**Kick-off: survey hexacopter drone**

Quarry and mine survey offices want a six-rotor drone that carries a camera or laser scanner over faces and stockpiles where nobody should walk. They drive to site in an ordinary estate car, and one surveyor prepares the aircraft. We plan 60 a year.

Needs and targets:

- Payload 3 kg. The sensors have a base with four M4 holes on a 40 mm square, are up to 200 mm tall, and are changed on site. Rotor vibration must not spoil their data.
- Half an hour of loaded hover, at about 1,250 W from a 44.4 V supply.
- 11.5 kg ready to fly, without the sensor.
- Full thrust at least 1.8 times the loaded weight, for gusts at the quarry edge.
- No more than 2.5 m across in flight. For the car, the body must fit a box of 700 × 700 × 650 mm, and no loose piece may be longer than 1 m.
- Everything the surveyor does on site is done by hand, and nothing fitted on site may go in the wrong way round or in the wrong place.
- It touches down loaded at 1 m/s without damage, and stands on an 8° slope, also while it is being made ready.
- Light rain and stone dust.
- The recorded flight track must be good to a few centimetres.

Direct cost should stay under €9,000 per aircraft, batteries included. We are a small metal and plastics workshop. We do no composite laminating, and the budget covers three dedicated tools in total, so choose carefully where they go.

**Design reasoning**

**What half an hour of hover asks of the rotors**

Hover power falls as the propeller grows, so I start there. Neighbouring rotors on a hexagon stand as far apart as each stands from the centre. With 711 mm (28 inch) propellers at 750 mm radius, the tips pass 39 mm apart and the span is 1,500 + 711 = 2,211 mm. Propellers of 22 inches would give a smaller aircraft but need about 28/22 = 1.27 times the power. At the same gap, 32 inches would span 2,517 mm and break the limit. 30 inches would fit and save up to 7%, but with longer arms, whose natural frequencies are already low. I take 28.

My mass estimate is 13.4 kg with cables, so 16.4 kg loaded: 161 N, or 27 N a rotor. That takes about 2,100 rpm and 1 N m. A flat 8108 outrunner gives 1.6 N m continuously and 2.2 N m at peak, so it drives the propeller directly. Full thrust of 55 N at 3,000 rpm takes 2.1 N m. The motor's own two 6802 bearings carry the thrust.

**Arms that leave the body**

Arms that fold down fail on length: from the joint, 305 mm out, to the far side of the motor cup is about 495 mm, and the arm plane is only 440 mm above the ground. So the arms plug in. Each has a spigot that goes 58 mm into a socket and is drawn home by a hand-turned M40 × 1.5 collar. Power and signal contacts mate in the same movement.

Full thrust bends the coupling with 55 × 0.445 = 24.5 N m. At the side root blocks it is 55 × 0.624 = 34 N m. The carbon tube, 36 × 33 mm with a section modulus of 1,346 mm³, sees 25 MPa there. Even seven times that at a pin hole, as mostly lengthwise fibres can cause, is about 175 MPa, against the several hundred that such tube bears. Strength is ample; the tube is chosen for stiffness and mass. It comes bought, cut and drilled, since we do not laminate.

Rotors alternate in sense, so an arm in the wrong socket would be dangerous. A second key stands at 120° on clockwise arms and 210° on the others. A wrong arm stops 9.5 mm short, before thread or contacts meet. Sockets and spigots are turned from 7075-T6, collars from 6061-T6.

**A shell that carries nothing heavy**

A laminated carbon body could carry the arms itself, but we cannot make one. I separate skin and structure. The skin is two thermoformed ASA halves, 1.85 mm thick, joined in the arm plane so that each half leaves its tool. Inside, six milled aluminium root blocks stand between a 3 mm battery floor and a 2 mm top ring. Their 50 mm height turns the 34 N m into about 690 N of push and pull in the two plates. Two dowels set each block's bearing. This frame costs mass, but only laser-cut plate and small milled parts.

The two forming tools use up two of the three allowed. The third is the injection mould for the motor cup in PA6-GF30: 360 a year, with a neck, posts and drain slots in one piece. Ribs, lids, battery guides, tees and antenna housings are few and oddly shaped, so they are sintered in PA12 without tools.

**Batteries from above, sensor below**

The belly belongs to the sensor, so the packs drop in through two top hatches. Two bought 22.2 V, 16 Ah packs in series give 44.4 V and 710 Wh. Each stands in two flared guides that take its loads, while its electrical dock floats 0.6 mm each way. Knurled screws stay in the lids. A lid turned round also lies in the other hatch, so each lid's rear screw and nut stand 6 mm further out than the front ones: a turned lid has its screws 7 mm beside the nuts and finds no thread.

The sensor bolts to a shoe that slides into a dovetail rail. A sprung plunger latches it, and a hand screw takes up the play. Only the shoe's nose has a gate for the stop pin, so from the tail, where it is loaded, it cannot go in backwards. An open front would take a shoe that never seats and can drop its sensor, so a 2 mm plate closes that end of the rail. Bolting a sensor to its shoe takes a key, so the aircraft is to come with two shoes, and camera and scanner each keep their own; the model has only one so far. The rail hangs on four rubber dampers of 7.5 N/mm: 30 N sags them 30/30 = 1 mm, and the mount swings at about 15 Hz, well below the hover speed of 35 Hz. Two headed pins catch it if the rubber tears.

**Landing without bending the belly**

Two arches of 12 × 2.5 mm 7075-T6 tube carry the skids. Milled clamps hold them under the 2 mm belly plate, and a pillar's brace stands right over each clamp, so the force goes up to the battery floor. That is why the floor is 3 mm and the other frame plates 2 mm.

The skids are 460 mm long because of rigging. With only the two nose arms on and no packs, I estimate the centre of mass 140 mm forward and 400 mm up. An 8° slope adds 56 mm, so it needs 196 mm of the 230 mm available.

**Two antennas with different jobs**

The navigation receiver and compass stand on the nose. Flats and a notch fix their heading. A separate dual-band antenna on a metal ground plane feeds the survey logger. Both tops are about 564 mm above the floor.

**Current and cables**

The speed controllers are limited to 18 A each from the supply, so full throttle draws 6 × 18 A plus the feeds, 110 A at most. The docks carry 120 A and the fuse 125 A. A heavy-copper board under the battery floor shares this among the arms. All arm wiring runs inside tube and cup. In the arm tube it lies in two loose turns, so that the controller can be plugged in above its cup before it is lowered. Leads to the belly have enough slack for it to come down 120 mm while still connected.

**Order of building and service**

The frame is screwed together first and lowered onto ribs bonded in the tub. Root tubes slide in through the stubs and are bonded and pinned. The roof, with its antennas, is built aside and bonded on. The belly, with avionics and sensor mount, is also built aside, but screwed, so it comes off for service. Legs, arms, packs, lids and propellers follow.

**Check against the brief**

- Payload and 40 mm bolt square: the square is met, with the shoe's threads 20 mm either side of its middle. The 3 kg isn't shown yet: about 7.5 N of sensor hangs on each damper, and 15 N at full thrust, plus the mount's own weight. What the rubber bears in lasting tension must be had from its maker before release; the mount in a hard landing is to be tested.
- 200 mm sensor: met standing, with about 230 mm under the loaded shoe once the legs have sagged; clearance in a hard landing to be tested.
- Sensor vibration: open. The arms can resonate with the rotors (see the end) and must be stiffened first; then the data are to be tested.
- Hover power: missed, about 1.5 kW.
- Hover time: missed. 710 Wh / 1.5 kW is 28 minutes to empty, about 25 with a tenth kept back.
- Mass: missed, about 13.4 kg. The formed shell with its aluminium frame is the price of not laminating. At 11.5 kg, hover would take 1.5 × (14.5/16.4)^1.5 = 1.25 kW and last half an hour, so I ask the buyer: is a bought-in laminated body worth weighing and pricing, or will 13.4 kg and 25 minutes do, both somewhat worse once the aircraft is strengthened for landing and its arms are stiffened?
- Thrust: met by calculation, 330/161 = 2.0.
- Span: met, 2,211 mm.
- Car: met. The body is about 630 × 550 × 564 mm, and an arm with its propeller turned in line is about 870 mm.
- Work by hand: met, once the second shoe is in the parts list. Arms, packs, lids and shoes go on without a tool, and each sensor keeps its own shoe. Propellers stay on their arms.
- No wrong fitting: met on site. Arms and packs fit only the right way, a lid screws down only on its own hatch and the right way round, and a shoe goes in only from the tail, nose first. A propeller of the wrong hand would still bolt on in the workshop, so rotor sense is checked there.
- Landing at 1 m/s: missed on uneven ground, otherwise to be tested. I estimate up to 405 MPa in the legs against a yield of 500, and 180 against 240 in the battery floor. If one skid touches first, the near clamps push up and the far ones pull the belly plate down beyond its pillars, both harder than in a level landing, so plate, clamps and battery floor may bend; a stone under a skid's end would bend that skid. All four must be thickened, by amounts to be worked out for both cases and at some cost in mass. The model below doesn't have this yet, and it holds up the release.
- 8° slope: met by estimate; a tilt test will confirm it.
- Rain and dust: to be tested.
- Track accuracy: to be tested.
- Cost: not costed. The whole parts list, with batteries and drives, must be priced against the €9,000 before release. Three tools only, flat laser-cut plates, and bought tube and drives serve it.

The weak spot I watch most is vibration. The arms on their frame bend at an estimated 25 to 31 Hz, and the rotors turn at 28 to 38 Hz in flight. These ranges overlap, so an arm can resonate in flight; balanced propellers lessen that but don't remove it. Arm tubes, root blocks and frame plates must be stiffened until the arms bend clear of the rotors' speeds, by amounts still to be worked out. The model hasn't got this either, and the release waits for it. After that, the first aircraft needs a ground run through the whole speed range.

design.py (build123d, millimetres) builds the pieces and their assembly, and ends with product, the parts list, where each made piece names the folder of its shop programs. Its other words: bodies: what moves as one, the first standing still; joins: how the copies of a body hold; joints: a tree, each at 0 in the pose drawn; cables: drawn only; order: each copy with the way it comes from, and how far; show: about six seconds of the product at work; carries: the load of its use; yearly: how many are made in a year; spec: the ratings, loads, sizes and flows of such a product; drives: what moves each axis; tools: tool points with their payload; balances: it walks, flies, swims or balances. Part 1 of 4:

FILE: design.py
"""Survey hexacopter, 1500 mm between opposite motors. Heights are counted from the plane of the arms; the nose points to -y."""
import functools
import math

from build123d import *


# ---- Layout
ARM_Z = 440
ROTOR_R = 750
BEARINGS = (0, 60, 120, 180, 240, 300)
SIDE_BEARINGS, REAR_BEARINGS, FRONT_BEARINGS = (0, 180), (60, 120), (240, 300)
BLADE_ANGLES = (-71, -16, 55, 27, -81, 30)
PLATE = 2  # flat frame plates, but for the battery floor
BOND = 0.15  # glue line at plastic faces
CLEAR_M3, CLEAR_M4 = 3.4, 4.5
CORD, CORD_GROOVE = 1.5, (2.1, 1.15)  # all O-rings; width and depth of their room
CLINCH_M3_D, CLINCH_M4_D = 4.2, 5.4
PRESS = 0.03  # how much the reamed hole of a dowel is under size

SHELL, DRAFT, RIM_R, WALL = 1.85, 3, 3, 1.6  # formed wall, its draft and edge radius; printed wall
CROWN_Z, BELLY_Z, SEAM = 78, -141, BOND / 2  # each half leaves SEAM for the glue
HULL_ROWS = [  # height, half width, nose, tail, fullness of the plan, how far the beak and the cheeks stand out
    (BELLY_Z, 79, 136, 132, 4.0, 0, 0), (-139, 87, 145, 140, 3.8, 0, 0), (-131, 97, 155, 149, 3.6, 0, 0), (-112, 110, 166, 160, 3.3, 1, 2),
    (-80, 124, 179, 174, 3.0, 3, 8), (-48, 133, 190, 186, 2.8, 8, 14), (-22, 138, 197, 194, 2.6, 13, 15), (0, 140.5, 202, 199, 2.5, 16, 15),
    (12, 139.5, 197, 196, 2.5, 10, 9), (26, 137.5, 187, 189, 2.6, 4, 3), (40, 135, 171, 178, 2.7, 0, 0), (54, 128, 147, 160, 2.9, 0, 0),
    (65, 114, 119, 136, 3.0, 0, 0), (72, 94, 88, 106, 2.9, 0, 0), (76, 64, 50, 66, 2.5, 0, 0), (77.5, 32, 24, 38, 2.1, 0, 0), (CROWN_Z, 4, 4, 5, 2.0, 0, 0)]
PLAN_TURNS = (0, 7, 13, 18, 23, 28, 34, 41, 50, 61, 74, 90, 108, 126, 144, 162, 180)  # round the plan from the nose
NOSE_SHARES = ((1, 0), (0.95, 0), (0.6, -0.2), (-0.05, -0.35), (-0.1, 0.45), (0, 1), (0, 0.45))  # of beak and cheek at the first turns
STUB_END, STUB_R, STUB_SLEEVE, STUB_BLEND = 290, 20, 16, 16
MOUTH_R = STUB_END - BOND
SLEEVE_ROWS = [(x, STUB_R, STUB_R, STUB_R) for x in (STUB_END - STUB_SLEEVE, MOUTH_R)]  # reach, half width, depth, height
CORNER_STUB_ROWS = [(x, r, r, r) for x, r in ((150, 31), (200, 27), (230, 23.3))] + SLEEVE_ROWS
SIDE_STUB_ROWS = [(110, 44, 26, 55), (140, 37, 23.5, 49), (170, 31, 22.5, 42), (200, 26, 21.5, 35), (230, 22.8, 20.8, 28), (250, 21, 20.3, 22.8), (265, 20.2, 20.1, 20.6)] + SLEEVE_ROWS
RIBS = {30: (114, 139), 90: (135, 176), 270: (135, 192), 330: (114, 139)}  # by bearing: where shelf and fin start
RIB_T, RIB_FOOT, RIB_BOTTOM, LAP_L, LAP_H, FLANGE_T = 3, 20, -84, 64, 11, 1.6
BELLY_OPENING, BELLY_PLATE, BELLY_GASKET = (124, 220, 28), (140, 236, 36), 6  # width, length, corner
FOAM_FITTED = 2 / 3  # of a gasket's free thickness; soft closed-cell foam, which pushes back with 15 kPa
BUTTON_AT, BUTTON_POT, PANEL_D = (116, 30, -116), (24, 32), 12  # panel parts have M12 x 1 necks

# ---- Hatches and batteries
HATCH_X, HATCH_W, HATCH_L, HATCH_LEDGE, HATCH_GAP = 58, 92, 250, 6, 0.5
HATCH_SEAT_Z, HATCH_GASKET, LID_PROUD, LID_PLAY, WASHER_T = 44, 3, 1.5, 0.4, 1
LID_Z = HATCH_SEAT_Z + FOAM_FITTED * HATCH_GASKET
LATCH_AT, LATCH_LUG_R, LATCH_SCREWS = ((75, -110), (81, 106)), 7, (25, 30)  # front and rear screw; they are out of line, so that a turned lid finds no thread
ANCHOR_NUT = (12, 1, 6, 4)  # foot and barrel, diameter and height
LATCH_TIP_Z = HATCH_SEAT_Z - 6
RETAINER, RETAINER_ROOM = (5, 0.5), (5.6, 7)  # keeps each screw in its lid, and lets it rise clear of its nut
DRAIN_D, DRAIN_WALL, DRAIN_L, DRAIN_FALL, DRAIN_MITRE = 6, 0.5, 42, 4, 50  # empties each hatch's recess through the tail
DRAIN_Y, DRAIN_Z = HATCH_L / 2 + 2 * HATCH_GAP, HATCH_SEAT_Z + DRAIN_D / 2 - DRAIN_WALL
FLOOR_T = 3  # the battery floor takes a landing from the pillars to the root blocks
BATTERY, BATTERY_CORNER = (65, 190, 77), 5  # 6S 16 Ah
GUIDE_Y, GUIDE_PLAY, GUIDE_WALL, GUIDE_SEAT, GUIDE_H, GUIDE_FLARE = 72, 0.3, 2, (24, 5), 17, (4, 10)  # each end of a pack stands in a guide that takes its loads
GUIDE_GAP, GUIDE_PEG, GUIDE_PEG_AT, GUIDE_BOSS, GUIDE_SCREW_AT = 36, (3.9, 4.1), (28, 78), (7, 10), (24, 99.5)  # peg and its hole
DOCK_Y, DOCK, DOCK_SCREW_X, DOCK_POLE_X, DOCK_BLADE = 84, (24, 10, 9), 18, 6, (1, 6, 5)
DOCK_FLOAT, DOCK_SHOULDER, DOCK_FLANGE = 0.6, (4, FLOOR_T + 0.2), (2 * DOCK_SCREW_X + 8, 14, 5)  # the dock floats on two shoulder screws, so that it bears no load
STRAP_Y, STRAP_W, STRAP_T = 26, 20, 1.2

# ---- Inner frame
BLOCK_L, BLOCK_W, BLOCK_H, BLOCK_SHOULDER, BLOCK_SCREW_Y, BLOCK_TAP = 20, 42, 50, 2, 16.5, 8.5
BLOCK_NOTCH, BLOCK_WAY_D, BLOCK_PIN_AT, PUNCH_D = (24, 4.5, 3.5), 33, 11, 5
DOWEL, DOWEL_AT, DOWEL_PROUD = (3, 6), 3.5, 2  # two to a block: one places it in a reamed hole of the floor, the other sets its bearing in a milled slot
DOWEL_HOLE_D, DOWEL_SLOT_W = DOWEL[0] + 0.02, DOWEL[0] + 0.05
SLOT_TRAVEL = 1  # the slot for the second dowel or peg of a pair points at the first, and is this much longer than wide
BLOCK_R = {b: 106 if b in SIDE_BEARINGS else 140 for b in BEARINGS}
FLOOR_TOP = -BLOCK_H / 2
FLOOR_Z = FLOOR_TOP - FLOOR_T
BATTERY_Z = FLOOR_TOP + GUIDE_SEAT[1]
DOCK_Z = FLOOR_TOP - DOCK_SHOULDER[1]
DROP = 10  # the arm leads turn down this far inside their block
GROMMET, SMALL_GROMMET = (14, 18, 21), (9, 12, 16)  # bore, hole, flange; all are slit: an XT60 plug passes the bare larger hole, an SMA or JST GH plug the smaller
WINDOW, WINDOW_Y = (84, 26, 10), 120
FUSE, FUSE_Y, FUSE_SCREW_X, FUSE_POLE_X = (60, 20, 16), 123, 26, 16
COAX_AT = (105, 49)
PILLAR_AT, PILLAR_T, PILLAR_TAP = (50, 66), 8, 10
BRACE_H, BRACE_W, BRACE_FOOT, BRACE_BRIDGE = 80, 6, (12, 7), (10, 3.5)  # the brace of each pillar stands right over a leg clamp, and bridges its nut
BELLY_TOP = BELLY_Z - FOAM_FITTED * BELLY_GASKET
BELLY_BOTTOM = BELLY_TOP - PLATE
PILLAR_L = FLOOR_Z - BELLY_TOP

# ---- Arms: roll-wrapped carbon tube, 36 x 33, with its bore from the mandrel and its outside ground, both within 0.1
TUBE_D, TUBE_WALL, TUBE_GLUE, CARBON_DENSITY = 36, 1.5, 0.1, 1.55e-3
TUBE_BORE = TUBE_D - 2 * TUBE_WALL
BARREL_D, TUBE_SEAT_D = TUBE_BORE - 2 * TUBE_GLUE, TUBE_D + 2 * TUBE_GLUE  # bonded into a tube, and onto it
SOCKET_BARREL, SOCKET_FLANGE, SOCKET_GROOVE, SOCKET_NOSE = 56, (39.8, 2.5), (37.6, 3), 15
COUPLING_D, COUPLING_PLAY, COUPLING_DEPTH, CONTACT_D, CONTACT_L = 30, 0.05, 65, 26, 10
COLLAR_THREAD, COLLAR_PITCH = 40, 1.5
SPIGOT_NOSE, SPIGOT_FLANGE, SPIGOT_NECK, SPIGOT_TAIL = 58, (37.8, 3), (34.6, 8), 48
SEAL_AT = 5.5  # this O-ring stays under the collar's lip; with the socket's it shuts the coupling, and neither passes a slot
KEY_D, KEY_L, KEY_AT, KEY_BORE, KEY_SLOT = 4, 8, -7.5, 22, (4.1, 10)  # the keys are in their slots before thread or contacts meet
CODE_CLOCKWISE, CODE_ANTICLOCKWISE, CODE_SLOT_W = 120, 210, 4.5  # a second key, this far round from the first, keeps an arm out of the other hand's sockets
PIN_D, PIN_L = 3, 6  # spring pins clock block, root tube and socket, and spigot, arm tube and cup, so that each motor stands upright
RECEPTACLE, RECEPTACLE_FLANGE, RECEPTACLE_SCREW_R, RECEPTACLE_TURNS = (19, 8), 4, 12.3, (80, 280)  # it goes in one way round, and comes out forward
BLEED_D, BLEED_AT, PLUG_NOTCH = 2.5, 6.5, (3, 3)  # the air ahead of a spigot leaves into the vented hull; the plug's lug lies in the notch
BUNG, BUNG_SLIT = (TUBE_BORE + 1, 6), 0.3  # keeps the cup's rain out of the arm; it takes the leads in from the side, and the tube squeezes its slits shut
COLLAR_D, COLLAR_L, COLLAR_LIP, COLLAR_MOUTH, COLLAR_RELIEF = 44, 20, (35, 4), (40.2, 4), (40.4, 2.5)
FLUTES, FLUTE_D, FLUTE_DEPTH, FLUTE_L, COLLAR_GROOVE = 20, 5, 0.6, 12, (43, 1)
NOSE_R = STUB_END + SOCKET_NOSE
COLLAR_R = NOSE_R + SPIGOT_FLANGE[1] + COLLAR_LIP[1] - COLLAR_L
ARM_START, SPIGOT_PIN_AT = NOSE_R + SPIGOT_NECK[1], 15
LEAD_Y, SIGNAL_Z = 3.5, 7  # power and signal contacts in the coupling
COIL_AT, COIL_R, COIL_PITCH, COIL_TURNS = 450, 13, 48, 2  # the leads lie coiled in the arm, so that the drive is plugged in above its cup

CUP_OUTSIDE = [(41, -26), (46.5, -21), (49.5, 0), (48.9, 29)]  # radius and height: edge of the bottom, bilge, parting line, rim
CUP_INSIDE = [(41, -24), (44.8, -20.2), (47.2, 0), (47.5, 29)]
CUP_BOTTOM, CUP_FLOOR, CORE_DRAFT = CUP_OUTSIDE[0][1], CUP_INSIDE[0][1], 0.6
NECK_X, NECK_D, NECK_WAY_D, NECK_STOP, NECK_PIN_X = -80, 40, 32, -48.5, -68
ARM_L = ROTOR_R + NECK_STOP - ARM_START
POST_R, POST_D, POST_BORE, POST_SEAT = 36, 9, 6.2, 3
LIMITER_D, LIMITER_HOLE_D = 4.9, 4.8  # a knurled steel sleeve, pressed into each seat, takes the screw's preload
MOUNT_Z, MOUNT_T, MOUNT_PAD = 4, 3, (48, 72)
MOTOR_Z = MOUNT_Z + MOUNT_T
MOTOR_D, MOTOR_H, MOTOR_BOLTS, SHAFT_D = 87, 29, 36, 15  # 8108 outrunner: four M4 on a 36 circle
SLOTS, POLES, STACK_Z, STACK_H, STACK_ID, STACK_OD = 36, 42, 10, 8, 58, 80
BEARING_OD, BEARING_W, BEARING_ZS = 24, 5, (2.5, 16)  # 6802
ESC, ESC_PLUG, ESC_SCREW_Y, ESC_POST = (34, 54, 16), (8, 14, 11), 31, 5
THERMAL_PAD, ESC_GAP = 3, 2.5  # free and fitted
ESC_LEAD_Z, ESC_SIGNAL_RISE = MOUNT_Z - ESC_GAP - ESC[2] / 2, 5
PROP_R, HUB_D, HUB_T, PROP_BOLTS, PROP_PILOT = 355.5, 36, 7, 23, 10  # 28 x 9.2 inch: four M3 on a 23 circle
PROP_PLATE_D = 31
BLADE_ROWS = [  # radius, chord, leading edge ahead of the axis, pitch angle, thickness, rise of the middle
    (10, 32, 16, 0, 6, 0), (30, 35, 17, 3, 5.8, 0), (52, 44, 19, 11, 5.4, 0), (78, 59, 23, 17, 5, -1.5), (108, 68, 26, 18, 4.6, -2.5), (150, 63, 25, 14, 4, -2),
    (200, 55, 23, 11, 3.4, -1.5), (250, 46, 20, 8.5, 2.8, -1), (300, 37, 17, 7, 2.2, -1), (332, 29, 13, 6.5, 1.8, -1), (348, 22, 9, 6, 1.5, -1), (PROP_R, 13, 4, 6, 1, -1)]

# ---- Antennas on top
FOOT_THREAD, FOOT_PITCH, FOOT_L, FOOT_RELIEF, FOOT_BORE, MAST_FLOOR = 16, 1, 7, (14.5, 2), 12, 4
BUSH_D, BUSH_NECK_D, BUSH_L, BUSH_PROUD, SEAT_R, SEAT_H = 22, 19, 7, 0.5, 2.5, 24
NAV_Y, NAV_SEAT_Z, NAV_PAD_D, NAV_MAST, NAV_HEAD_D, DISH_H, DOME_H = -163, 56, 27, (24, 38, 21), 70, 7, 23  # mast: diameter, height, bore
NAV_SCREW_R, NAV_MODULE, DOME_RING = 29, (50, 8), 64
NAV_FLAT, NAV_NOTCH, MODULE_FLAT, MAST_NUT, RUN_OUT = 7, (4, 3), 22, (21, 5), 1.5  # flat, notch and flat all face aft, and give the compass its heading
SURVEY_X, SURVEY_SEAT_Z, SURVEY_PAD_D, SURVEY_MAST = 235, 33, 33, (30, 63, 27)
GROUND_PLANE_D, GROUND_PLANE_H, PUCK, PUCK_BOLTS, PUCK_RING = 88, 9, (64, 18), 50, 25
HEAD_SPIGOT, CAP_D, CAP_H = 8, 23, 5
BUSH_PLACES = [(side * SURVEY_X, 0, SURVEY_SEAT_Z) for side in (1, -1)]
BUSH_SEATS = [(x, y, z - BUSH_PROUD, SURVEY_PAD_D) for x, y, z in BUSH_PLACES]
SEATS = [(0, NAV_Y, NAV_SEAT_Z, NAV_PAD_D), *BUSH_SEATS]

LEG_D, LEG_WALL, LEG_Y = 12, 2.5, 90  # a loaded landing at 1 m/s gives 335 MPa at the clamps, or 405 with the thrust cut, against a yield of 500
CLAMP, CLAMP_GAP, CLAMP_X, CLAMP_SCREW_Y = (14, 34, 7.7), 0.3, 47, 11.5
LEG_Z = BELLY_BOTTOM - CLAMP[2] - CLAMP_GAP
LEG_FLAT, LEG_BETWEEN, LEG_BENDS = 80, 24, ((150, 45), (330, 36))  # radius, angle
SKID_L, SKID_WALL, SKID_CAP = 460, 1, (18, 18, 15)  # it stands on a slope of 10 degrees with any two arms fitted
TEE_D, TEE_L, TEE_H, TEE_STOP, TEE_BOLT_Z = 17, 36, 32, 8, 18
SADDLE_L, SADDLE_R, AERIAL_OFFSET, LUG_X, LUG_T, TIE_X, TIE_W = 16, 8, 17, 3, 5, -4, 3.6
SADDLES = [(-1, -1, 158, 0), (1, 1, 206, 0), (1, 1, 246, 90), (-1, -1, 340, 180)]  # side, front or rear, way along the leg, roll
CRADLE, CRADLE_H, CRADLE_TILT, RECEIVER = (1, -1, 143, 0), 11.5, 9, (62, 32, 22)

# ---- Payload mount
DAMPER, DAMPER_AT, PAYLOAD_PLATE = (15, 9, 25), (36, 50), (92, 124)  # ends, waist, height: with 3 kg the mount sags 1 mm and swings at 15 Hz, half the rotors' speed
PAYLOAD_Z = BELLY_BOTTOM - DAMPER[2] - PLATE
CATCH_Y, CATCH_D, CATCH_HEAD, CATCH_HOLE_D, CATCH_DROP = 50, 7, (17, 2), 13, 5  # two pins hang free in the plate, and catch it if the dampers tear
CATCH_L = BELLY_BOTTOM - PAYLOAD_Z + CATCH_DROP
RAIL, RAIL_POCKET, RAIL_SCREW_AT, RAIL_TAP = (88, 72, 21), (66, 42, 9.5), (38.5, 26), 7.5
RAIL_STOP, RAIL_STOP_SCREWS = (52, 20), ((20, 15), (-20, 15))  # a plate that closes the rail's front, where a shoe would never seat
DOVETAIL_W, DOVETAIL_H, DOVETAIL_ANGLE, DOVETAIL_PLAY = 56, 9, 60, 0.1
SHOE_L, SHOE_H, SHOE_POCKET, SHOE_BOLT_AT, SHOE_TAP = 64, 16, (30, 54, 12), (20, 20), 9
SHOE_TAPER, SHOE_RAMP, SHOE_GATE = (4, 10), (4, 30), (10, 6)  # the nose finds the rail within 2 mm; it alone has a gate for the stop pin, so the shoe can't go in backward
LOCK_Y, LOCK_Z, LOCK_L, NOTCH_X, NOTCH_DEPTH, LOCK_NOTCH_W = 10, 5, 25, 27, 8, 12
PLUNGER_Y, PLUNGER_THREAD, PLUNGER_PIN, PLUNGER_NOTCH_W = -14, (6, 11), (3, 4.5), 3.6  # it rides up the nose's taper and latches the shoe; the lock screw takes up the play
STOP_PIN = (4, 10)

# ---- Electronics
BOARD, BOARD_CORNER, BOARD_HOLE_AT, BOARD_STANDOFF = (86, 140, 2), 4, (37, 45), 12
BOARD_Z = FLOOR_TOP - BOARD_STANDOFF
OUTLETS = {0: (43, 0, 0), 60: (26, 70, 90), 120: (-26, 70, 90), 180: (-43, 0, 180), 240: (-26, -70, 270), 300: (26, -70, 270)}  # x, y, way out
SIGNALS = {0: (43, -17, 0), 60: (9, 70, 90), 120: (-9, 70, 90), 180: (-43, -17, 180), 240: (-9, -70, 270), 300: (9, -70, 270)}
PLUS_AT, MINUS_AT, HARNESS_AT, FEEDS = (15, 33), (-15, 33), (0, -8), ((20, -44), (-20, -44), (0, -44))
XT60, XT60_GRIP, XT60_PINS, XH_H, LEAD_HOLE_D = (16, 15.6, 8.2), 9, (14.5, 7.2, 2.7), 10, 4.5  # pins: from the edge, apart, hole
DECK, DECK_HOLE_AT, DECK_STANDOFF = (84, 190), (30, 87), 25
DECK_Z = BELLY_BOTTOM + DECK_STANDOFF
DECK_TOP = DECK_Z + PLATE
PILOT, PILOT_Y, BOBBIN, BOBBIN_AT, PORT_Z, PORT = (44, 94, 17), -10, (8, 7, 10), (27, 38), 13, 4
PORT_PLUG, HARNESS_PLUG = (10, 4.5), (15, 4.5)  # JST GH, six poles; ten for the board's harness
PILOT_Z = DECK_TOP + BOBBIN[2]
LOGGER, LOGGER_Y, RADIO, RADIO_Y = (50, 40, 16), 68, (50, 28, 13), -79
REGULATOR, REGULATOR_YS, UNIT_SCREW_X = (44, 24, 12), (-26, 4, 34), 16
BELLY_GROMMETS, PAYLOAD_SOCKET_AT, VENT_AT, WEEP_Y, WEEP_D = ((53, 28), (-53, -28)), (0, 72), (0, -72), 104, 2.5
MAIN_D, POWER_D, PHASE_D, SIGNAL_D, COAX_D, FEED_D, CORE_D = 6.3, 3.2, 2.4, 2, 2.5, 2.8, 1.2  # 8, 14 and 16 AWG silicone wire; twisted pair; RG316; twin lead; single core
RIGHT_SEAL, LEFT_SEAL = ((2.5, 0, COAX_D), (-1.5, -2, SIGNAL_D), (-1.5, 2, SIGNAL_D)), ((0, -2.5, COAX_D), (1.3, 1.5, CORE_D), (-1.3, 1.5, CORE_D))  # x, y and diameter of each cable


# ======== Helpers
def polar(r, angle):
    return r * math.cos(math.radians(angle)), r * math.sin(math.radians(angle))


def four(x, y, y0=0):
    return [(x, y0 + y), (-x, y0 + y), (-x, y0 - y), (x, y0 - y)]


def circle_of(d, count, start=45):
    return [polar(d / 2, start + k * 360 / count) for k in range(count)]


def half_section(points):
    """The (radius, height) outline of a round piece."""
    with BuildSketch(Plane.XZ) as section:
        Polygon(*points, align=None)
    return section.sketch


def band(d_in, d_out, z0, z1):
    return half_section([(d_in / 2, z0), (d_out / 2, z0), (d_out / 2, z1), (d_in / 2, z1)])


def slab(x=(-400, 400), y=(-400, 400), z=(-400, 400)):
    return Solid.make_box(x[1] - x[0], y[1] - y[0], z[1] - z[0], Plane((x[0], y[0], z[0])))


def rod(d, start, way, length):
    return Solid.make_cylinder(d / 2, length, Plane(start, z_dir=way))


def flatted(d, flat, z=0):
    """A circle with a flat toward +y."""
    with BuildSketch(Plane.XY.offset(z)) as outline:
        Circle(d / 2)
        with Locations((0, flat)):
            Rectangle(d, d, align=(Align.CENTER, Align.MIN), mode=Mode.SUBTRACT)
    return outline.sketch


UP, DOWN = (Align.CENTER, Align.CENTER, Align.MIN), (Align.CENTER, Align.CENTER, Align.MAX)


# ======== The skin
def even(rows, count):
    """Rows at even steps, on curves that pass through the given ones and never overshoot them."""
    steps = [math.hypot(b[0] - a[0], 0.6 * max(abs(v - u) for u, v in zip(a[1:4], b[1:4]))) for a, b in zip(rows, rows[1:])]
    rates = [[(v - u) / h for u, v in zip(a, b)] for a, b, h in zip(rows, rows[1:], steps)]
    slopes = [rates[0], *([2 * p * q / (p + q) if p * q > 0 else 0 for p, q in zip(a, b)] for a, b in zip(rates, rates[1:])), rates[-1]]
    for i in range(count):
        s, k = i * sum(steps) / (count - 1), 0
        while k < len(steps) - 1 and s > steps[k]:
            s, k = s - steps[k], k + 1
        t, h = s / steps[k], steps[k]
        yield [(1 + 2 * t) * (1 - t) ** 2 * a + t * (1 - t) ** 2 * h * p + t * t * (3 - 2 * t) * b + t * t * (t - 1) * h * q
               for a, b, p, q in zip(rows[k], rows[k + 1], slopes[k], slopes[k + 1])]


def plan(row):
    """The hull's outline at one height: a full oval, with the beak and two cheeks standing out of its nose."""
    z, half, nose, tail, fullness, beak, cheek = row
    side = []
    for k, turn in enumerate(PLAN_TURNS):
        ahead, across = polar(1, turn)
        r = (abs(across) ** fullness + abs(ahead) ** fullness) ** (-1 / fullness)
        out = beak * NOSE_SHARES[k][0] + cheek * NOSE_SHARES[k][1] if k < len(NOSE_SHARES) else 0
        side.append(Vector(half * r * across, -(nose if ahead > 0 else tail) * r * ahead - out, z))
    return side[::-1] + [Vector(-p.X, p.Y, p.Z) for p in side[1:-1]]


def flank_of(solid):
    return solid.faces().sort_by(SortBy.AREA)[-1]


@functools.cache
def hull(inset=0):
    rings = [plan(row) for row in even(HULL_ROWS, 30)]
    if inset:
        flank = flank_of(hull())
        rings = [[p - flank.normal_at(p) * inset for p in ring] for ring in rings]
        rings[0], rings[-1] = ([Vector(p.X, p.Y, z) for p in ring] for ring, z in ((rings[0], BELLY_Z + inset), (rings[-1], CROWN_Z - inset)))
    turns = [180 - t for t in PLAN_TURNS[::-1]] + [180 + t for t in PLAN_TURNS[1:]]
    return Solid.make_loft([Wire([Edge.make_spline(ring, periodic=True, parameters=turns)]) for ring in rings])


def stub(rows, inset):
    """Lies along +x: egg-shaped, widest at the seam, and round where it grips the root tube."""
    def section(x, half, depth, height):
        points = [(x, (half - inset) * y, ((height if z > 0 else depth) - inset) * z) for y, z in circle_of(2, 16, -90)]
        return Wire([Edge.make_spline(points, periodic=True, parameters=range(len(points) + 1))])
    return Solid.make_loft([section(*row) for row in even(rows, 16)])


def hatch_outline(side, z, grow=0):
    with BuildSketch(Plane.XY.offset(z)) as outline:
        with Locations((side * HATCH_X, 0)):
            SlotOverall(HATCH_L + 2 * grow, HATCH_W + 2 * grow, rotation=90)
    return outline.sketch


def hatch_funnel(side, z, grow):
    """The hatch's outline, drafted from the seat upward."""
    widen = lambda height: grow + (height - HATCH_SEAT_Z) * math.tan(math.radians(DRAFT))
    with BuildPart() as funnel:
        extrude(hatch_outline(side, z, widen(z)), CROWN_Z + 5 - z, taper=-DRAFT)
    return funnel.part


def antenna_seat(x, y, z, d, inset):
    with BuildPart() as seat:
        with Locations((x, y, z - inset)):
            Cone(d / 2 - inset + SEAT_H * math.tan(math.radians(DRAFT)), d / 2 - inset, SEAT_H, align=DOWN)
        fillet(seat.faces().sort_by(Axis.Z)[-1].edges(), SEAT_R - inset)
    return seat.part


@functools.cache
def skin(inset=0):
    """The body as one solid. Inset by the wall, it is the room inside, and the shape of the two forming tools."""
    stubs = [stub(SIDE_STUB_ROWS if b in SIDE_BEARINGS else CORNER_STUB_ROWS, inset).rotate(Axis.Z, b) for b in BEARINGS]
    with BuildPart() as part:
        add(hull(inset))
        add(stubs)
        fillet([edge for root in flank_of(part.part).inner_wires() for edge in root.edges()], STUB_BLEND + inset)
        add([hatch_funnel(side, HATCH_SEAT_Z - inset, HATCH_GAP + inset) for side in (1, -1)], mode=Mode.SUBTRACT)
        fillet([edge for rim in flank_of(part.part).inner_wires() if rim.bounding_box().min.Z > HATCH_SEAT_Z for edge in rim.edges()], RIM_R - inset)
        add([antenna_seat(*seat, inset) for seat in SEATS])
    return part.part


def half_skin(keep, inset=0):
    with BuildPart() as part:
        add(skin(inset))
        split(bisect_by=Plane.XY.offset(SEAM if keep == Keep.TOP else -SEAM), keep=keep)
    return part.part


def formed_half(keep):
    """Outside, inside and the cut edges between them, at the seam and the six mouths."""
    halves = half_skin(keep), half_skin(keep, SHELL)
    is_cut = lambda face: face.geom_type == GeomType.PLANE and (abs(face.center().Z) < 2 * SEAM or face.center().length > MOUTH_R)
    outer, inner = (half.faces().filter_by(is_cut) for half in halves)
    walls = [face for half in halves for face in half.faces().filter_by(is_cut, reverse=True)]
    return Solid(Shell(walls + [edge for face in outer for edge in (face - inner.sort_by_distance(face.center())[0]).faces()])).fix()


LATCHES = [(s * x, y) for (x, y), sides in zip(LATCH_AT[::-1], ((1, -1), (-1, 1))) for s in sides]


def hatch_opening(side):
    """What is routed out of the floor of a hatch; it leaves the ledge and two lugs."""
    with BuildSketch() as opening:
        add(hatch_outline(side, 0, -HATCH_LEDGE))
        with Locations(LATCHES):
            Circle(LATCH_LUG_R, mode=Mode.SUBTRACT)
        fillet(opening.vertices().filter_by(lambda v: abs(v.Y) > LATCH_AT[1][1] - 2 * LATCH_LUG_R), 5)
    return opening.sketch


def mast_hole(z):
    return flatted(FOOT_THREAD + 2 * BOND, NAV_FLAT + 0.1, z).moved(Location((0, NAV_Y, 0)))


DRAINS = [Plane((side * HATCH_X, DRAIN_Y, DRAIN_Z), x_dir=(0, *polar(1, 90 - DRAIN_FALL)), z_dir=(0, *polar(1, -DRAIN_FALL))) for side in (1, -1)]
DRAIN_HOLE_D, DRAIN_BORE_L = DRAIN_D + 0.1, DRAIN_L + DRAIN_D


def make_upper_shell():
    with BuildPart() as part:
        add(formed_half(Keep.TOP))
        for side in (1, -1):
            extrude(hatch_opening(side).moved(Location((0, 0, HATCH_SEAT_Z))), SHELL + 1, both=True, mode=Mode.SUBTRACT)
        add([rod(CLEAR_M3, (x, y, HATCH_SEAT_Z), (0, 0, -1), SHELL + 1) for x, y in LATCHES], mode=Mode.SUBTRACT)
        add([rod(BUSH_NECK_D + 2 * BOND, (x, y, z), (0, 0, -1), SHELL + 1) for x, y, z, d in BUSH_SEATS], mode=Mode.SUBTRACT)
        extrude(mast_hole(NAV_SEAT_Z), SHELL + 1, both=True, mode=Mode.SUBTRACT)
        add([rod(DRAIN_HOLE_D, drain.origin - drain.z_dir * HATCH_GAP * 2, drain.z_dir, DRAIN_BORE_L) for drain in DRAINS], mode=Mode.SUBTRACT)
    return part.part


def make_hatch_drain():
    """Lies along z, with +x up; its mouth is cut to the slope of the tail."""
    with BuildPart() as part:
        add(tube(DRAIN_D, DRAIN_WALL, DRAIN_BORE_L))
        split(bisect_by=Plane((0, 0, DRAIN_L), z_dir=(polar(1, DRAIN_MITRE)[1], 0, polar(1, DRAIN_MITRE)[0])), keep=Keep.BOTTOM)
    return part.part


def make_tub():
    with BuildPart() as part:
        add(formed_half(Keep.BOTTOM))
        with BuildSketch(Plane.XY.offset(BELLY_Z)):
            RectangleRounded(*BELLY_OPENING)
        extrude(amount=2 * SHELL, both=True, mode=Mode.SUBTRACT)
        add(rod(BUTTON_POT[0] + 2 * BOND, BUTTON_AT, (-1, 0, 0), 30), mode=Mode.SUBTRACT)
    return part.part


def rib(bearing):
    """A shelf for the floor, on a foot that is bonded to the tub, with a stiffened strap that laps the seam between two stubs."""
    start, fin = RIBS[bearing]
    far, face = start + 100, Plane.XZ.rotated((0, 0, bearing))
    with BuildPart() as flange:
        add(slab((start / 2, far), (-RIB_FOOT / 2, RIB_FOOT / 2), (RIB_BOTTOM, 0)).rotate(Axis.Z, bearing))
        add(slab((start, far), (-LAP_L / 2, LAP_L / 2), (-LAP_H, LAP_H)).rotate(Axis.Z, bearing))
        add(hull(SHELL + BOND + FLANGE_T), mode=Mode.SUBTRACT)
    with BuildPart() as part:
        with BuildSketch(face):
            Polygon((start, FLOOR_Z), (start, FLOOR_Z - 5), (start + 0.9 * (FLOOR_Z - RIB_BOTTOM), RIB_BOTTOM), (far, RIB_BOTTOM), (far, LAP_H), (fin + 4, LAP_H), (fin, FLOOR_Z), align=None)
        extrude(amount=RIB_T / 2, both=True)
        add([flange.part, slab((fin + 5, far), (-LAP_L / 2, LAP_L / 2), (-RIB_T / 2, RIB_T / 2)).rotate(Axis.Z, bearing)])
        add(hull(SHELL + BOND), mode=Mode.INTERSECT)
    return part.part


def make_nose_rib():
    return rib(270)


def make_tail_rib():
    return rib(90)


def make_right_front_rib():
    return rib(330)


def make_right_rear_rib():
    return rib(30)


def make_left_front_rib():
    return mirror(make_right_front_rib(), Plane.YZ)


def make_left_rear_rib():
    return mirror(make_right_rear_rib(), Plane.YZ)


def make_button_pot():
    """Gives the button a flat seat in the sloping wall; its flange is bonded to the tub from inside."""
    (x, y, z), (d, flange_d) = BUTTON_AT, BUTTON_POT
    with BuildPart() as flange:
        add(rod(flange_d, BUTTON_AT, (-1, 0, 0), 40))
        add(hull(SHELL + BOND), mode=Mode.INTERSECT)
    with BuildPart() as part:
        add([flange.part, rod(d, BUTTON_AT, (-1, 0, 0), 40)])
        add([hull(SHELL + BOND + FLANGE_T), rod(d - 2 * WALL, (x - 3, y, z), (-1, 0, 0), 40), rod(PANEL_D + 0.4, BUTTON_AT, (-1, 0, 0), 4)], mode=Mode.SUBTRACT)
    return part.part


@functools.cache
def make_right_lid():
    raised, seats = Location((0, 0, LID_PROUD)), [(x, y, LATCH_TIP_Z + screw - WASHER_T) for (x, y), screw in zip(LATCH_AT, LATCH_SCREWS)]
    with BuildPart() as room:
        add(hatch_funnel(1, LID_Z + WALL, -LID_PLAY - WALL))
        add(hull(WALL).moved(raised), mode=Mode.INTERSECT)
        add([rod(11, (x, y, z - 3), (0, 0, 1), 20) for x, y, z in seats], mode=Mode.SUBTRACT)
    with BuildPart() as part:
        add(hatch_funnel(1, LID_Z, -LID_PLAY))
        add(hull().moved(raised), mode=Mode.INTERSECT)
        add(room.part, mode=Mode.SUBTRACT)
        extrude(hatch_outline(1, LID_Z - 1, -HATCH_LEDGE), 2 * WALL, mode=Mode.SUBTRACT)
        for x, y, z in seats:  # the bosses stop on the ledge, so the gasket is squeezed by a third
            add(rod(8, (x, y, HATCH_SEAT_Z), (0, 0, 1), z - HATCH_SEAT_Z))
            add([rod(3.6, (x, y, z), (0, 0, -1), z - LATCH_TIP_Z), rod(6.6, (x, y, z), (0, 0, 1), 12)], mode=Mode.SUBTRACT)
            add(rod(RETAINER_ROOM[0], (x, y, HATCH_SEAT_Z), (0, 0, 1), RETAINER_ROOM[1]), mode=Mode.SUBTRACT)
    return part.part


def make_left_lid():
    return mirror(make_right_lid(), Plane.YZ)


def make_hatch_gasket():
    with BuildPart() as part:
        extrude(hatch_outline(0, 0, -LID_PLAY), HATCH_GASKET)
        extrude(hatch_outline(0, 0, -HATCH_LEDGE), HATCH_GASKET, mode=Mode.SUBTRACT)
    return part.part


# ======== Inner frame
def on_arm(bearing, r, across=0):
    x, y = polar(r, bearing)
    return x + polar(across, bearing + 90)[0], y + polar(across, bearing + 90)[1]


BLOCK_SCREWS = [on_arm(b, BLOCK_R[b] + BLOCK_L / 2, s * BLOCK_SCREW_Y) for b in BEARINGS for s in (-1, 1)]
BLOCK_DOWELS = [on_arm(b, BLOCK_R[b] + DOWEL_AT, s * BLOCK_SCREW_Y) for b in BEARINGS for s in (-1, 1)]
DOWEL_HOLES, DOWEL_SLOTS = BLOCK_DOWELS[0::2], BLOCK_DOWELS[1::2]
PEG_HOLES, PEG_SLOTS = (four(HATCH_X + s * GUIDE_PEG_AT[0], GUIDE_PEG_AT[1]) for s in (-1, 1))  # both guides of a pack are placed by their inboard pegs
GUIDE_SCREWS = [(side * HATCH_X + x, y) for side in (1, -1) for x, y in four(*GUIDE_SCREW_AT)]
DROPS = [on_arm(b, BLOCK_R[b] - DROP) for b in BEARINGS]
DOCK_SCREWS = [(side * HATCH_X + s * DOCK_SCREW_X, DOCK_Y) for side in (1, -1) for s in (1, -1)]
FUSE_SCREWS = [(s * FUSE_SCREW_X, FUSE_Y) for s in (1, -1)]


def frame_outline():
    """What floor and top ring share: the outline over the six blocks, their screws, and the window at the nose."""
    with BuildSketch() as outline:
        Polygon(*[on_arm(b, BLOCK_R[b] + BLOCK_L, s * (BLOCK_W / 2 + 2)) for b in BEARINGS for s in (-1, 1)], align=None)
        fillet(outline.vertices(), 6)
        with Locations(BLOCK_SCREWS):
            Circle(CLEAR_M4 / 2, mode=Mode.SUBTRACT)
        with Locations(COAX_AT):
            Circle(SMALL_GROMMET[1] / 2, mode=Mode.SUBTRACT)
        with Locations((0, -WINDOW_Y)):
            RectangleRounded(*WINDOW, mode=Mode.SUBTRACT)
    return outline.sketch


def make_battery_floor():
    with BuildPart() as part:
        extrude(frame_outline(), FLOOR_T)
        with BuildSketch():
            with GridLocations(0, 64, 1, 3):
                RectangleRounded(28, 54, 8)
            with Locations((HATCH_X, 0), (-HATCH_X, 0)):
                RectangleRounded(36, 76, 8)
                with Locations(four((BATTERY[0] + STRAP_T) / 2, STRAP_Y)):
                    SlotOverall(STRAP_W + 4, 2.5, rotation=90)
                with Locations((0, -DOCK_Y)):
                    RectangleRounded(40, 18, 8)
                with Locations((0, DOCK_Y)):
                    RectangleRounded(DOCK[0] + 2 * DOCK_FLOAT, DOCK[1] + 2 * DOCK_FLOAT, 1)
            for places, d in ((DROPS, GROMMET[1]), (four(*PILLAR_AT), CLEAR_M4), (four(*BOARD_HOLE_AT), CLINCH_M3_D), (FUSE_SCREWS + GUIDE_SCREWS, CLEAR_M3),
                              (DOCK_SCREWS, DOCK_SHOULDER[0] + 2 * DOCK_FLOAT), (PEG_HOLES, GUIDE_PEG[1]), (DOWEL_HOLES, DOWEL_HOLE_D)):
                with Locations(places):
                    Circle(d / 2)
            with Locations(PEG_SLOTS):
                SlotCenterToCenter(SLOT_TRAVEL, GUIDE_PEG[1])
            with Locations([Location(place, b) for place, b in zip(DOWEL_SLOTS, BEARINGS)]):
                SlotCenterToCenter(SLOT_TRAVEL, DOWEL_SLOT_W, rotation=90)
        extrude(amount=FLOOR_T, mode=Mode.SUBTRACT)
    return part.part


def make_top_ring():
    with BuildPart() as part:
        extrude(frame_outline(), PLATE)
        with BuildSketch():
            with Locations((HATCH_X, 0), (-HATCH_X, 0)):
                RectangleRounded(BATTERY[0] + 5, BATTERY[1] + 5, BATTERY_CORNER)
            with Locations((0, WINDOW_Y)):
                RectangleRounded(*WINDOW)
            with GridLocations(0, 64, 1, 3):
                RectangleRounded(32, 56, 8)
            with Locations([on_arm(b, BLOCK_R[b] + BLOCK_PIN_AT) for b in BEARINGS]):  # the root pins are driven through these
                Circle(PUNCH_D / 2)
        extrude(amount=PLATE, mode=Mode.SUBTRACT)
    return part.part


def block_outline():
    width, depth, corner = BLOCK_NOTCH
    with BuildSketch() as outline:
        Rectangle(BLOCK_H, BLOCK_W)
        with GridLocations(BLOCK_H, 0, 2, 1):
            RectangleRounded(2 * depth, width, corner, mode=Mode.SUBTRACT)
    return outline.sketch


def make_root_block():
    with BuildPart() as part:
        extrude(block_outline(), BLOCK_L)
        revolve(half_section([(0, 0), (BLOCK_WAY_D / 2 + 0.5, 0), (BLOCK_WAY_D / 2, 0.5), (BLOCK_WAY_D / 2, BLOCK_SHOULDER), (TUBE_SEAT_D / 2, BLOCK_SHOULDER),
                              (TUBE_SEAT_D / 2, BLOCK_L - 0.5), (TUBE_SEAT_D / 2 + 0.5, BLOCK_L), (0, BLOCK_L)]), Axis.Z, mode=Mode.SUBTRACT)
        for x, y in four(BLOCK_H / 2, BLOCK_SCREW_Y):
            add([rod(4, (x, y, BLOCK_L / 2), (-x, 0, 0), BLOCK_TAP), rod(3.3, (x, y, BLOCK_L / 2), (-x, 0, 0), BLOCK_TAP + 2)], mode=Mode.SUBTRACT)
        add([rod(DOWEL[0] - PRESS, (BLOCK_H / 2, s * BLOCK_SCREW_Y, DOWEL_AT), (-1, 0, 0), DOWEL[1]) for s in (1, -1)], mode=Mode.SUBTRACT)
        add(rod(PIN_D, (0, 0, BLOCK_PIN_AT), (-1, 0, 0), BLOCK_H), mode=Mode.SUBTRACT)
    return part.part


def root_tube_length(bearing):
    return STUB_END - BLOCK_R[bearing] - BLOCK_SHOULDER


def tube(d, wall, length):
    with BuildPart() as part:
        with BuildSketch():
            Circle(d / 2)
            Circle(d / 2 - wall, mode=Mode.SUBTRACT)
        extrude(amount=length)
    return part.part


def pinned_tube(length, pins_at, side):
    """A length of carbon tube, with its two pin holes in line."""
    with BuildPart() as part:
        add(tube(TUBE_D, TUBE_WALL, length))
        add([rod(PIN_D, (0, 0, z), (side, 0, 0), TUBE_D) for z in pins_at], mode=Mode.SUBTRACT)
    return part.part


def root_tube(bearing):
    length = root_tube_length(bearing)
    return pinned_tube(length, (BLOCK_PIN_AT - BLOCK_SHOULDER, length + SOCKET_PIN_AT), -1)


def make_long_root_tube():
    return root_tube(SIDE_BEARINGS[0])


def make_short_root_tube():
    return root_tube(REAR_BEARINGS[0])


def make_pillar():
    """Lies flat, with its stem along y and its brace toward +x."""
    stem, leg, (foot, heel) = PILLAR_T / 2, LEG_Y - PILLAR_AT[1], BRACE_FOOT
    toe = leg + foot / 2
    with BuildSketch() as window:
        sill, slope = BRACE_BRIDGE[1] + BRACE_W, (BRACE_H - heel) / (toe - stem)
        corner = toe - BRACE_W - (sill - heel) / slope
        Polygon((stem, sill), (corner, sill), (stem, sill + (corner - stem) * slope), align=None)
        fillet(window.vertices(), 3)
    with BuildPart() as part:
        with BuildSketch() as outline:
            Polygon((-stem, 0), (toe, 0), (toe, heel), (stem, BRACE_H), (stem, PILLAR_L), (-stem, PILLAR_L), align=None)
            fillet(outline.vertices().filter_by(lambda v: 1 < v.Y < PILLAR_L - 1), 10)
            add(window.sketch, mode=Mode.SUBTRACT)
            with Locations((leg - CLAMP_SCREW_Y, 0)):
                RectangleRounded(BRACE_BRIDGE[0], 2 * BRACE_BRIDGE[1], 1, mode=Mode.SUBTRACT)
        extrude(amount=PILLAR_T)
        for y, way in ((0, 1), (PILLAR_L, -1)):
            add([rod(4, (0, y, stem), (0, way, 0), PILLAR_TAP), rod(3.3, (0, y, stem), (0, way, 0), PILLAR_TAP + 2)], mode=Mode.SUBTRACT)
    return part.part


def round_the_pack(grow):
    """The pack's outline, grown, from the floor up; then it opens out as a funnel."""
    flare, rise = GUIDE_FLARE
    with BuildPart() as part:
        with BuildSketch():
            RectangleRounded(BATTERY[0] + 2 * grow, BATTERY[1] + 2 * grow, BATTERY_CORNER + grow)
        extrude(amount=GUIDE_H)
        extrude(part.faces().sort_by(Axis.Z)[-1], rise, taper=-math.degrees(math.atan(flare / rise)))
    return part.part


def make_battery_guide():
    """The end at +y; the origin lies on the floor, under the middle of the pack."""
    seat_x, seat_h = GUIDE_SEAT
    pegs, screws = four(*GUIDE_PEG_AT)[:2], four(*GUIDE_SCREW_AT)[:2]
    with BuildPart() as part:
        add(round_the_pack(GUIDE_PLAY + GUIDE_WALL))
        with Locations(screws):
            Cylinder(GUIDE_BOSS[0] / 2, GUIDE_BOSS[1], align=UP)
        split(bisect_by=Plane.XZ.offset(-GUIDE_Y), keep=Keep.BOTTOM)
        add(round_the_pack(GUIDE_PLAY) - [slab(x=(seat_x, 400), z=(0, seat_h)), slab(x=(-400, -seat_x), z=(0, seat_h))], mode=Mode.SUBTRACT)
        add(slab(x=(-GUIDE_GAP / 2, GUIDE_GAP / 2), z=(GUIDE_BOSS[1], 400)), mode=Mode.SUBTRACT)
        with Locations(pegs):
            Cylinder(GUIDE_PEG[0] / 2, PLATE, align=DOWN)
        chamfer([edge for face in part.faces().group_by(Axis.Z)[0] for edge in face.edges()], 0.4)
        with Locations(screws):
            Cylinder(1.15, GUIDE_BOSS[1] - 1, align=UP, mode=Mode.SUBTRACT)
    return part.part


CATCH_PLACES = [(0, CATCH_Y), (0, -CATCH_Y)]
CLAMP_PLACES = four(CLAMP_X, LEG_Y)
CLAMP_SCREWS = [(x, y + s * CLAMP_SCREW_Y) for x, y in CLAMP_PLACES for s in (1, -1)]


def make_belly_plate():
    with BuildPart() as part:
        with BuildSketch():
            RectangleRounded(*BELLY_PLATE)
            for places, d in ((four(*PILLAR_AT) + four(*DAMPER_AT) + CATCH_PLACES, CLEAR_M4), (CLAMP_SCREWS, CLINCH_M4_D), (four(*DECK_HOLE_AT), CLINCH_M3_D),
                              (BELLY_GROMMETS, SMALL_GROMMET[1]), ([PAYLOAD_SOCKET_AT, VENT_AT], PANEL_D + 0.2), ([(0, WEEP_Y), (0, -WEEP_Y)], WEEP_D)):
                with Locations(*places):
                    Circle(d / 2, mode=Mode.SUBTRACT)
        extrude(amount=PLATE)
    return part.part


def make_belly_gasket():
    with BuildPart() as part:
        with BuildSketch():
            RectangleRounded(*BELLY_PLATE)
            RectangleRounded(*BELLY_OPENING, mode=Mode.SUBTRACT)
        extrude(amount=BELLY_GASKET)
    return part.part


TOP_UNIT_SCREWS = [(s * UNIT_SCREW_X, y) for y in (LOGGER_Y, RADIO_Y) for s in (1, -1)]
REGULATOR_SCREWS = [(s * UNIT_SCREW_X, y) for y in REGULATOR_YS for s in (1, -1)]
BOBBINS = four(*BOBBIN_AT, PILOT_Y)


def make_deck():
    with BuildPart() as part:
        with BuildSketch():
            RectangleRounded(*DECK, 10)
            with Locations(four(*DECK_HOLE_AT) + BOBBINS + TOP_UNIT_SCREWS + REGULATOR_SCREWS):
                Circle(CLEAR_M3 / 2, mode=Mode.SUBTRACT)
        extrude(amount=PLATE)
    return part.part


def make_distribution_board():
    with BuildPart() as part:
        with BuildSketch():
            RectangleRounded(*BOARD[:2], BOARD_CORNER)
            with Locations(four(*BOARD_HOLE_AT)):
                Circle(1.6, mode=Mode.SUBTRACT)
            with Locations(PLUS_AT, MINUS_AT):
                Circle(LEAD_HOLE_D / 2, mode=Mode.SUBTRACT)
            with Locations([Location((x, y, 0), way) for x, y, way in OUTLETS.values()]), Locations((-XT60_PINS[0], 0)), GridLocations(0, XT60_PINS[1], 1, 2):
                Circle(XT60_PINS[2] / 2, mode=Mode.SUBTRACT)
        extrude(amount=BOARD[2])
    return part.part


# ======== Arm coupling: each piece lies along z, outward, with its key at -x
SOCKET_OUTSIDE = [(BARREL_D / 2 - 0.5, -SOCKET_BARREL), (BARREL_D / 2, 0.5 - SOCKET_BARREL), (BARREL_D / 2, 0), (SOCKET_FLANGE[0] / 2, 0), (SOCKET_FLANGE[0] / 2, SOCKET_FLANGE[1]),
                  (COLLAR_THREAD / 2, SOCKET_FLANGE[1] + SOCKET_GROOVE[1]), (COLLAR_THREAD / 2, SOCKET_NOSE - 1), (COLLAR_THREAD / 2 - 1, SOCKET_NOSE)]
SOCKET_FLOOR = SOCKET_NOSE - COUPLING_DEPTH

SOCKET_INSIDE = [(COUPLING_D / 2 + 0.8, SOCKET_NOSE), (COUPLING_D / 2, SOCKET_NOSE - 2), (COUPLING_D / 2, SOCKET_FLOOR), (RECEPTACLE[0] / 2, SOCKET_FLOOR),
                 (RECEPTACLE[0] / 2, 0.5 - SOCKET_BARREL), (RECEPTACLE[0] / 2 + 0.5, -SOCKET_BARREL)]
SOCKET_PIN_AT = (SOCKET_FLOOR - SOCKET_BARREL) / 2
RECEPTACLE_SCREWS, RECEPTACLE_SCREW_D = [polar(RECEPTACLE_SCREW_R, turn) for turn in RECEPTACLE_TURNS], 2.5


def coded_socket(code):
    with BuildPart() as part:
        revolve(half_section(SOCKET_OUTSIDE + SOCKET_INSIDE), Axis.Z)
        revolve(band(SOCKET_GROOVE[0], COLLAR_D, SOCKET_FLANGE[1], SOCKET_FLANGE[1] + SOCKET_GROOVE[1]), Axis.Z, mode=Mode.SUBTRACT)
        for turn, width in ((0, KEY_SLOT[0]), (code, CODE_SLOT_W)):
            with Locations(Location((0, 0, SOCKET_NOSE), turn)), Locations((-COLLAR_THREAD / 2, 0, 0)):
                Box(COLLAR_THREAD / 2, width, KEY_SLOT[1], align=DOWN, mode=Mode.SUBTRACT)
        add([rod(RECEPTACLE_SCREW_D, (x, y, SOCKET_FLOOR), (0, 0, -1), SOCKET_BARREL) for x, y in RECEPTACLE_SCREWS], mode=Mode.SUBTRACT)
        add(rod(PIN_D, (0, 0, SOCKET_PIN_AT), (-1, 0, 0), TUBE_D), mode=Mode.SUBTRACT)
    return part.part


def make_socket():
    return coded_socket(CODE_CLOCKWISE)


def make_anticlockwise_socket():
    return coded_socket(CODE_ANTICLOCKWISE)


SPIGOT_R, SEAL_GROOVE_D = (COUPLING_D - COUPLING_PLAY) / 2, COLLAR_LIP[0] - 2 * CORD_GROOVE[1]
SPIGOT_OUTSIDE = [(SPIGOT_R - 0.5, -SPIGOT_NOSE), (SPIGOT_R, 1.5 - SPIGOT_NOSE), (SPIGOT_R, 0), (SPIGOT_FLANGE[0] / 2, 0), (SPIGOT_FLANGE[0] / 2, SPIGOT_FLANGE[1]),
                  (SPIGOT_NECK[0] / 2, SPIGOT_FLANGE[1]), (SPIGOT_NECK[0] / 2, SPIGOT_NECK[1]), (BARREL_D / 2, SPIGOT_NECK[1]), (BARREL_D / 2, SPIGOT_TAIL - 0.5), (BARREL_D / 2 - 0.5, SPIGOT_TAIL)]
SPIGOT_INSIDE = [(COUPLING_D / 2 + 0.5, SPIGOT_TAIL), (COUPLING_D / 2, SPIGOT_TAIL - 0.5), (COUPLING_D / 2, SPIGOT_NECK[1]), (KEY_BORE / 2, KEY_AT + KEY_D),
                 (KEY_BORE / 2, KEY_AT - KEY_D), (CONTACT_D / 2, KEY_AT - KEY_D - 2), (CONTACT_D / 2, 0.3 - SPIGOT_NOSE), (CONTACT_D / 2 + 0.3, -SPIGOT_NOSE)]


def coded_spigot(code):
    with BuildPart() as part:
        revolve(half_section(SPIGOT_OUTSIDE + SPIGOT_INSIDE), Axis.Z)
        revolve(band(SEAL_GROOVE_D, COLLAR_D, SEAL_AT - CORD_GROOVE[0] / 2, SEAL_AT + CORD_GROOVE[0] / 2), Axis.Z, mode=Mode.SUBTRACT)
        add([rod(KEY_D - PRESS, (0, 0, KEY_AT), (*polar(-1, turn), 0), COUPLING_D) for turn in (0, code)], mode=Mode.SUBTRACT)
        add(rod(PIN_D, (0, 0, SPIGOT_NECK[1] + SPIGOT_PIN_AT), (1, 0, 0), TUBE_D), mode=Mode.SUBTRACT)
        with Locations((-SPIGOT_R, 0, -SPIGOT_NOSE)):
            Box(SPIGOT_R, *PLUG_NOTCH, align=UP, mode=Mode.SUBTRACT)
    return part.part


def make_spigot():
    return coded_spigot(CODE_CLOCKWISE)


def make_anticlockwise_spigot():
    return coded_spigot(CODE_ANTICLOCKWISE)


COLLAR_DEPTH = COLLAR_L - COLLAR_LIP[1]
COLLAR_OUTSIDE = [(COLLAR_D / 2 - 0.4, 0), (COLLAR_D / 2, 0.4), (COLLAR_D / 2, COLLAR_L - 1), (COLLAR_D / 2 - 1, COLLAR_L)]
COLLAR_INSIDE = [(COLLAR_LIP[0] / 2, COLLAR_L), (COLLAR_LIP[0] / 2, COLLAR_DEPTH + 1), (COLLAR_LIP[0] / 2 + 0.4, COLLAR_DEPTH), (COLLAR_THREAD / 2, COLLAR_DEPTH), (COLLAR_THREAD / 2, COLLAR_MOUTH[1]),
                 (COLLAR_MOUTH[0] / 2, COLLAR_MOUTH[1]), (COLLAR_MOUTH[0] / 2, 0.8), (COLLAR_MOUTH[0] / 2 + 0.4, 0)]
FLUTE_R = (COLLAR_D + FLUTE_D) / 2 - FLUTE_DEPTH
COLLAR_GROOVE_Z = COLLAR_L - FLUTE_L - COLLAR_GROOVE[1]


def make_collar():
    with BuildPart() as part:
        revolve(half_section(COLLAR_OUTSIDE + COLLAR_INSIDE), Axis.Z)
        revolve(band(COLLAR_LIP[0], COLLAR_RELIEF[0], COLLAR_DEPTH - COLLAR_RELIEF[1], COLLAR_DEPTH), Axis.Z, mode=Mode.SUBTRACT)
        revolve(band(COLLAR_GROOVE[0], 2 * COLLAR_D, COLLAR_GROOVE_Z, COLLAR_GROOVE_Z + COLLAR_GROOVE[1]), Axis.Z, mode=Mode.SUBTRACT)
        with Locations((0, 0, COLLAR_L)), PolarLocations(FLUTE_R, FLUTES):
            Cylinder(FLUTE_D / 2, FLUTE_L, align=DOWN, mode=Mode.SUBTRACT)
    return part.part


ARM_PINS_AT = (SPIGOT_PIN_AT, ARM_L + NECK_PIN_X - NECK_STOP)


def make_arm_tube():
    return pinned_tube(ARM_L, ARM_PINS_AT, 1)


BUNG_HOLES = [((-ESC_LEAD_Z, s * LEAD_Y), POWER_D, s * 60) for s in (1, -1)] + [((-ESC_LEAD_Z - ESC_SIGNAL_RISE, 0), SIGNAL_D, 180)]  # place, diameter, way of the slit


def make_arm_bung():
    with BuildPart() as part:
        with BuildSketch():
            Circle(BUNG[0] / 2)
            for place, d, way in BUNG_HOLES:
                with Locations(Location(place, way)):
                    Circle(d / 2, mode=Mode.SUBTRACT)
                    Rectangle(BUNG[0], BUNG_SLIT, align=(Align.MIN, Align.CENTER), mode=Mode.SUBTRACT)
        extrude(amount=BUNG[1])
    return part.part


CONTACTS = [((0, s * LEAD_Y), 3.5) for s in (1, -1)] + [((-SIGNAL_Z, s * 1.5), 1) for s in (1, -1)]
CONTACT_LEAD_IN = 0.6


def make_arm_receptacle():
    """Its flange lies on the socket's floor, at z = 0."""
    (d, length), face = RECEPTACLE, RECEPTACLE_FLANGE
    with BuildPart() as part:
        revolve(half_section([(0, -length), (d / 2 - 0.55, -length), (d / 2 - 0.05, 0.5 - length), (d / 2 - 0.05, 0), (COUPLING_D / 2 - 0.1, 0), (COUPLING_D / 2 - 0.1, face), (0, face)]), Axis.Z)
        for place, pin in CONTACTS:
            with Locations((*place, face)):
                Cylinder(pin / 2 + 0.05, CONTACT_L - 1, align=DOWN, mode=Mode.SUBTRACT)
                Cone(pin / 2 + 0.05, pin / 2 + CONTACT_LEAD_IN, 1, align=DOWN, mode=Mode.SUBTRACT)
        with Locations([(x, y, face) for x, y in RECEPTACLE_SCREWS]):
            Cylinder(RECEPTACLE_SCREW_D / 2 + 0.1, face, align=DOWN, mode=Mode.SUBTRACT)
            Cylinder(2.8, face / 2, align=DOWN, mode=Mode.SUBTRACT)
        add(rod(BLEED_D, (BLEED_AT, 0, -length), (0, 0, 1), length + face), mode=Mode.SUBTRACT)
    return part.part


def make_arm_plug():
    with BuildPart() as part:
        revolve(half_section([(0, -2), (SPIGOT_R - 1, -2), (SPIGOT_R - 1, 0), (CONTACT_D / 2 - 0.05, 0), (CONTACT_D / 2 - 0.05, CONTACT_L), (0, CONTACT_L)]), Axis.Z)
        Box(SPIGOT_R - 1.2, PLUG_NOTCH[0] - 0.1, PLUG_NOTCH[1] - 0.5, align=(Align.MAX, Align.CENTER, Align.MIN))
        for place, d in CONTACTS:
            add(rod(d, (*place, 0), (0, 0, -1), CONTACT_L))
        chamfer([edge for face in part.faces().group_by(Axis.Z)[0] for edge in face.edges()], 0.3)
    return part.part


# ======== Motor cup and rotor
POSTS, MOTOR_SCREWS, PROP_SCREWS = circle_of(2 * POST_R, 4), circle_of(MOTOR_BOLTS, 4), circle_of(PROP_BOLTS, 4)
ESC_SCREWS = [(0, ESC_SCREW_Y), (0, -ESC_SCREW_Y)]


def cup_section(outline):
    floor, bilge, waist, rim = outline
    with BuildSketch(Plane.XZ) as section:
        with BuildLine():
            side = TangentArc(waist, bilge, tangent=(-0.03, -1))
            Spline(bilge, floor, tangents=(side % 1, (-1, 0)))
            Polyline(waist, rim, (0, rim[1]), (0, floor[1]), floor)
        make_face()
    return section.sketch


def core_pin(d, tip, way, length):
    """Widens from its tip, so that it draws."""
    return Solid.make_cone(d / 2, d / 2 + length * math.tan(math.radians(CORE_DRAFT)), length, Plane(tip, z_dir=way))


def cup_blank():
    with BuildPart() as part:
        revolve(cup_section(CUP_OUTSIDE), Axis.Z)
        add(rod(NECK_D, (NECK_X, 0, 0), (1, 0, 0), -NECK_X - 30))
        fillet([e for e in part.edges(Select.NEW) if e.center().X > NECK_X + 1], 4)
        chamfer(part.faces().sort_by(Axis.X)[0].edges(), 2.5, 0.8, reference=part.faces().filter_by(GeomType.CYLINDER)[0])
    return part.part


def cup_room():
    """The hollow of the cup, round the four posts and their ribs."""
    with BuildPart() as room:
        revolve(cup_section(CUP_INSIDE), Axis.Z)
        with BuildSketch(Plane.XY.offset(MOUNT_Z)) as posts:
            with PolarLocations(POST_R, 4, 45):
                Circle(POST_D / 2)
                Rectangle(14, 1, align=(Align.MIN, Align.CENTER))
            fillet(posts.vertices().filter_by(lambda v: POST_R + 2 < math.hypot(v.X, v.Y) < POST_R + POST_D), 1)
        extrude(amount=CUP_BOTTOM - MOUNT_Z, taper=-CORE_DRAFT, mode=Mode.SUBTRACT)
        fillet(room.edges(Select.NEW).filter_by(lambda edge: edge.center().Z < MOUNT_Z - 0.1), 0.5)
    return room.part


def neck_core():
    with BuildPart() as core:
        add([core_pin(TUBE_SEAT_D, (NECK_STOP, 0, 0), (-1, 0, 0), NECK_STOP - NECK_X), core_pin(NECK_WAY_D, (NECK_STOP + 9, 0, 0), (-1, 0, 0), 9)])
    return core.part


def make_motor_cup():
    with BuildPart() as part:
        add(cup_blank())
        add([cup_room(), neck_core(), rod(PIN_D, (NECK_PIN_X, 0, 0), (0, 0, -1), NECK_D)], mode=Mode.SUBTRACT)
        for x, y in POSTS:
            add([rod(LIMITER_HOLE_D, (x, y, MOUNT_Z), (0, 0, -1), POST_SEAT), core_pin(POST_BORE, (x, y, MOUNT_Z - POST_SEAT), (0, 0, -1), MOUNT_Z - CUP_BOTTOM)], mode=Mode.SUBTRACT)
        with BuildSketch(Plane.XY.offset(CUP_BOTTOM)):  # cooling air and rain leave here
            with Locations([(x, 0) for x in (-17, -8, 8, 17)]):
                SlotOverall(40, 4, rotation=90)
        extrude(amount=CUP_FLOOR - CUP_BOTTOM, mode=Mode.SUBTRACT)
    return part.part
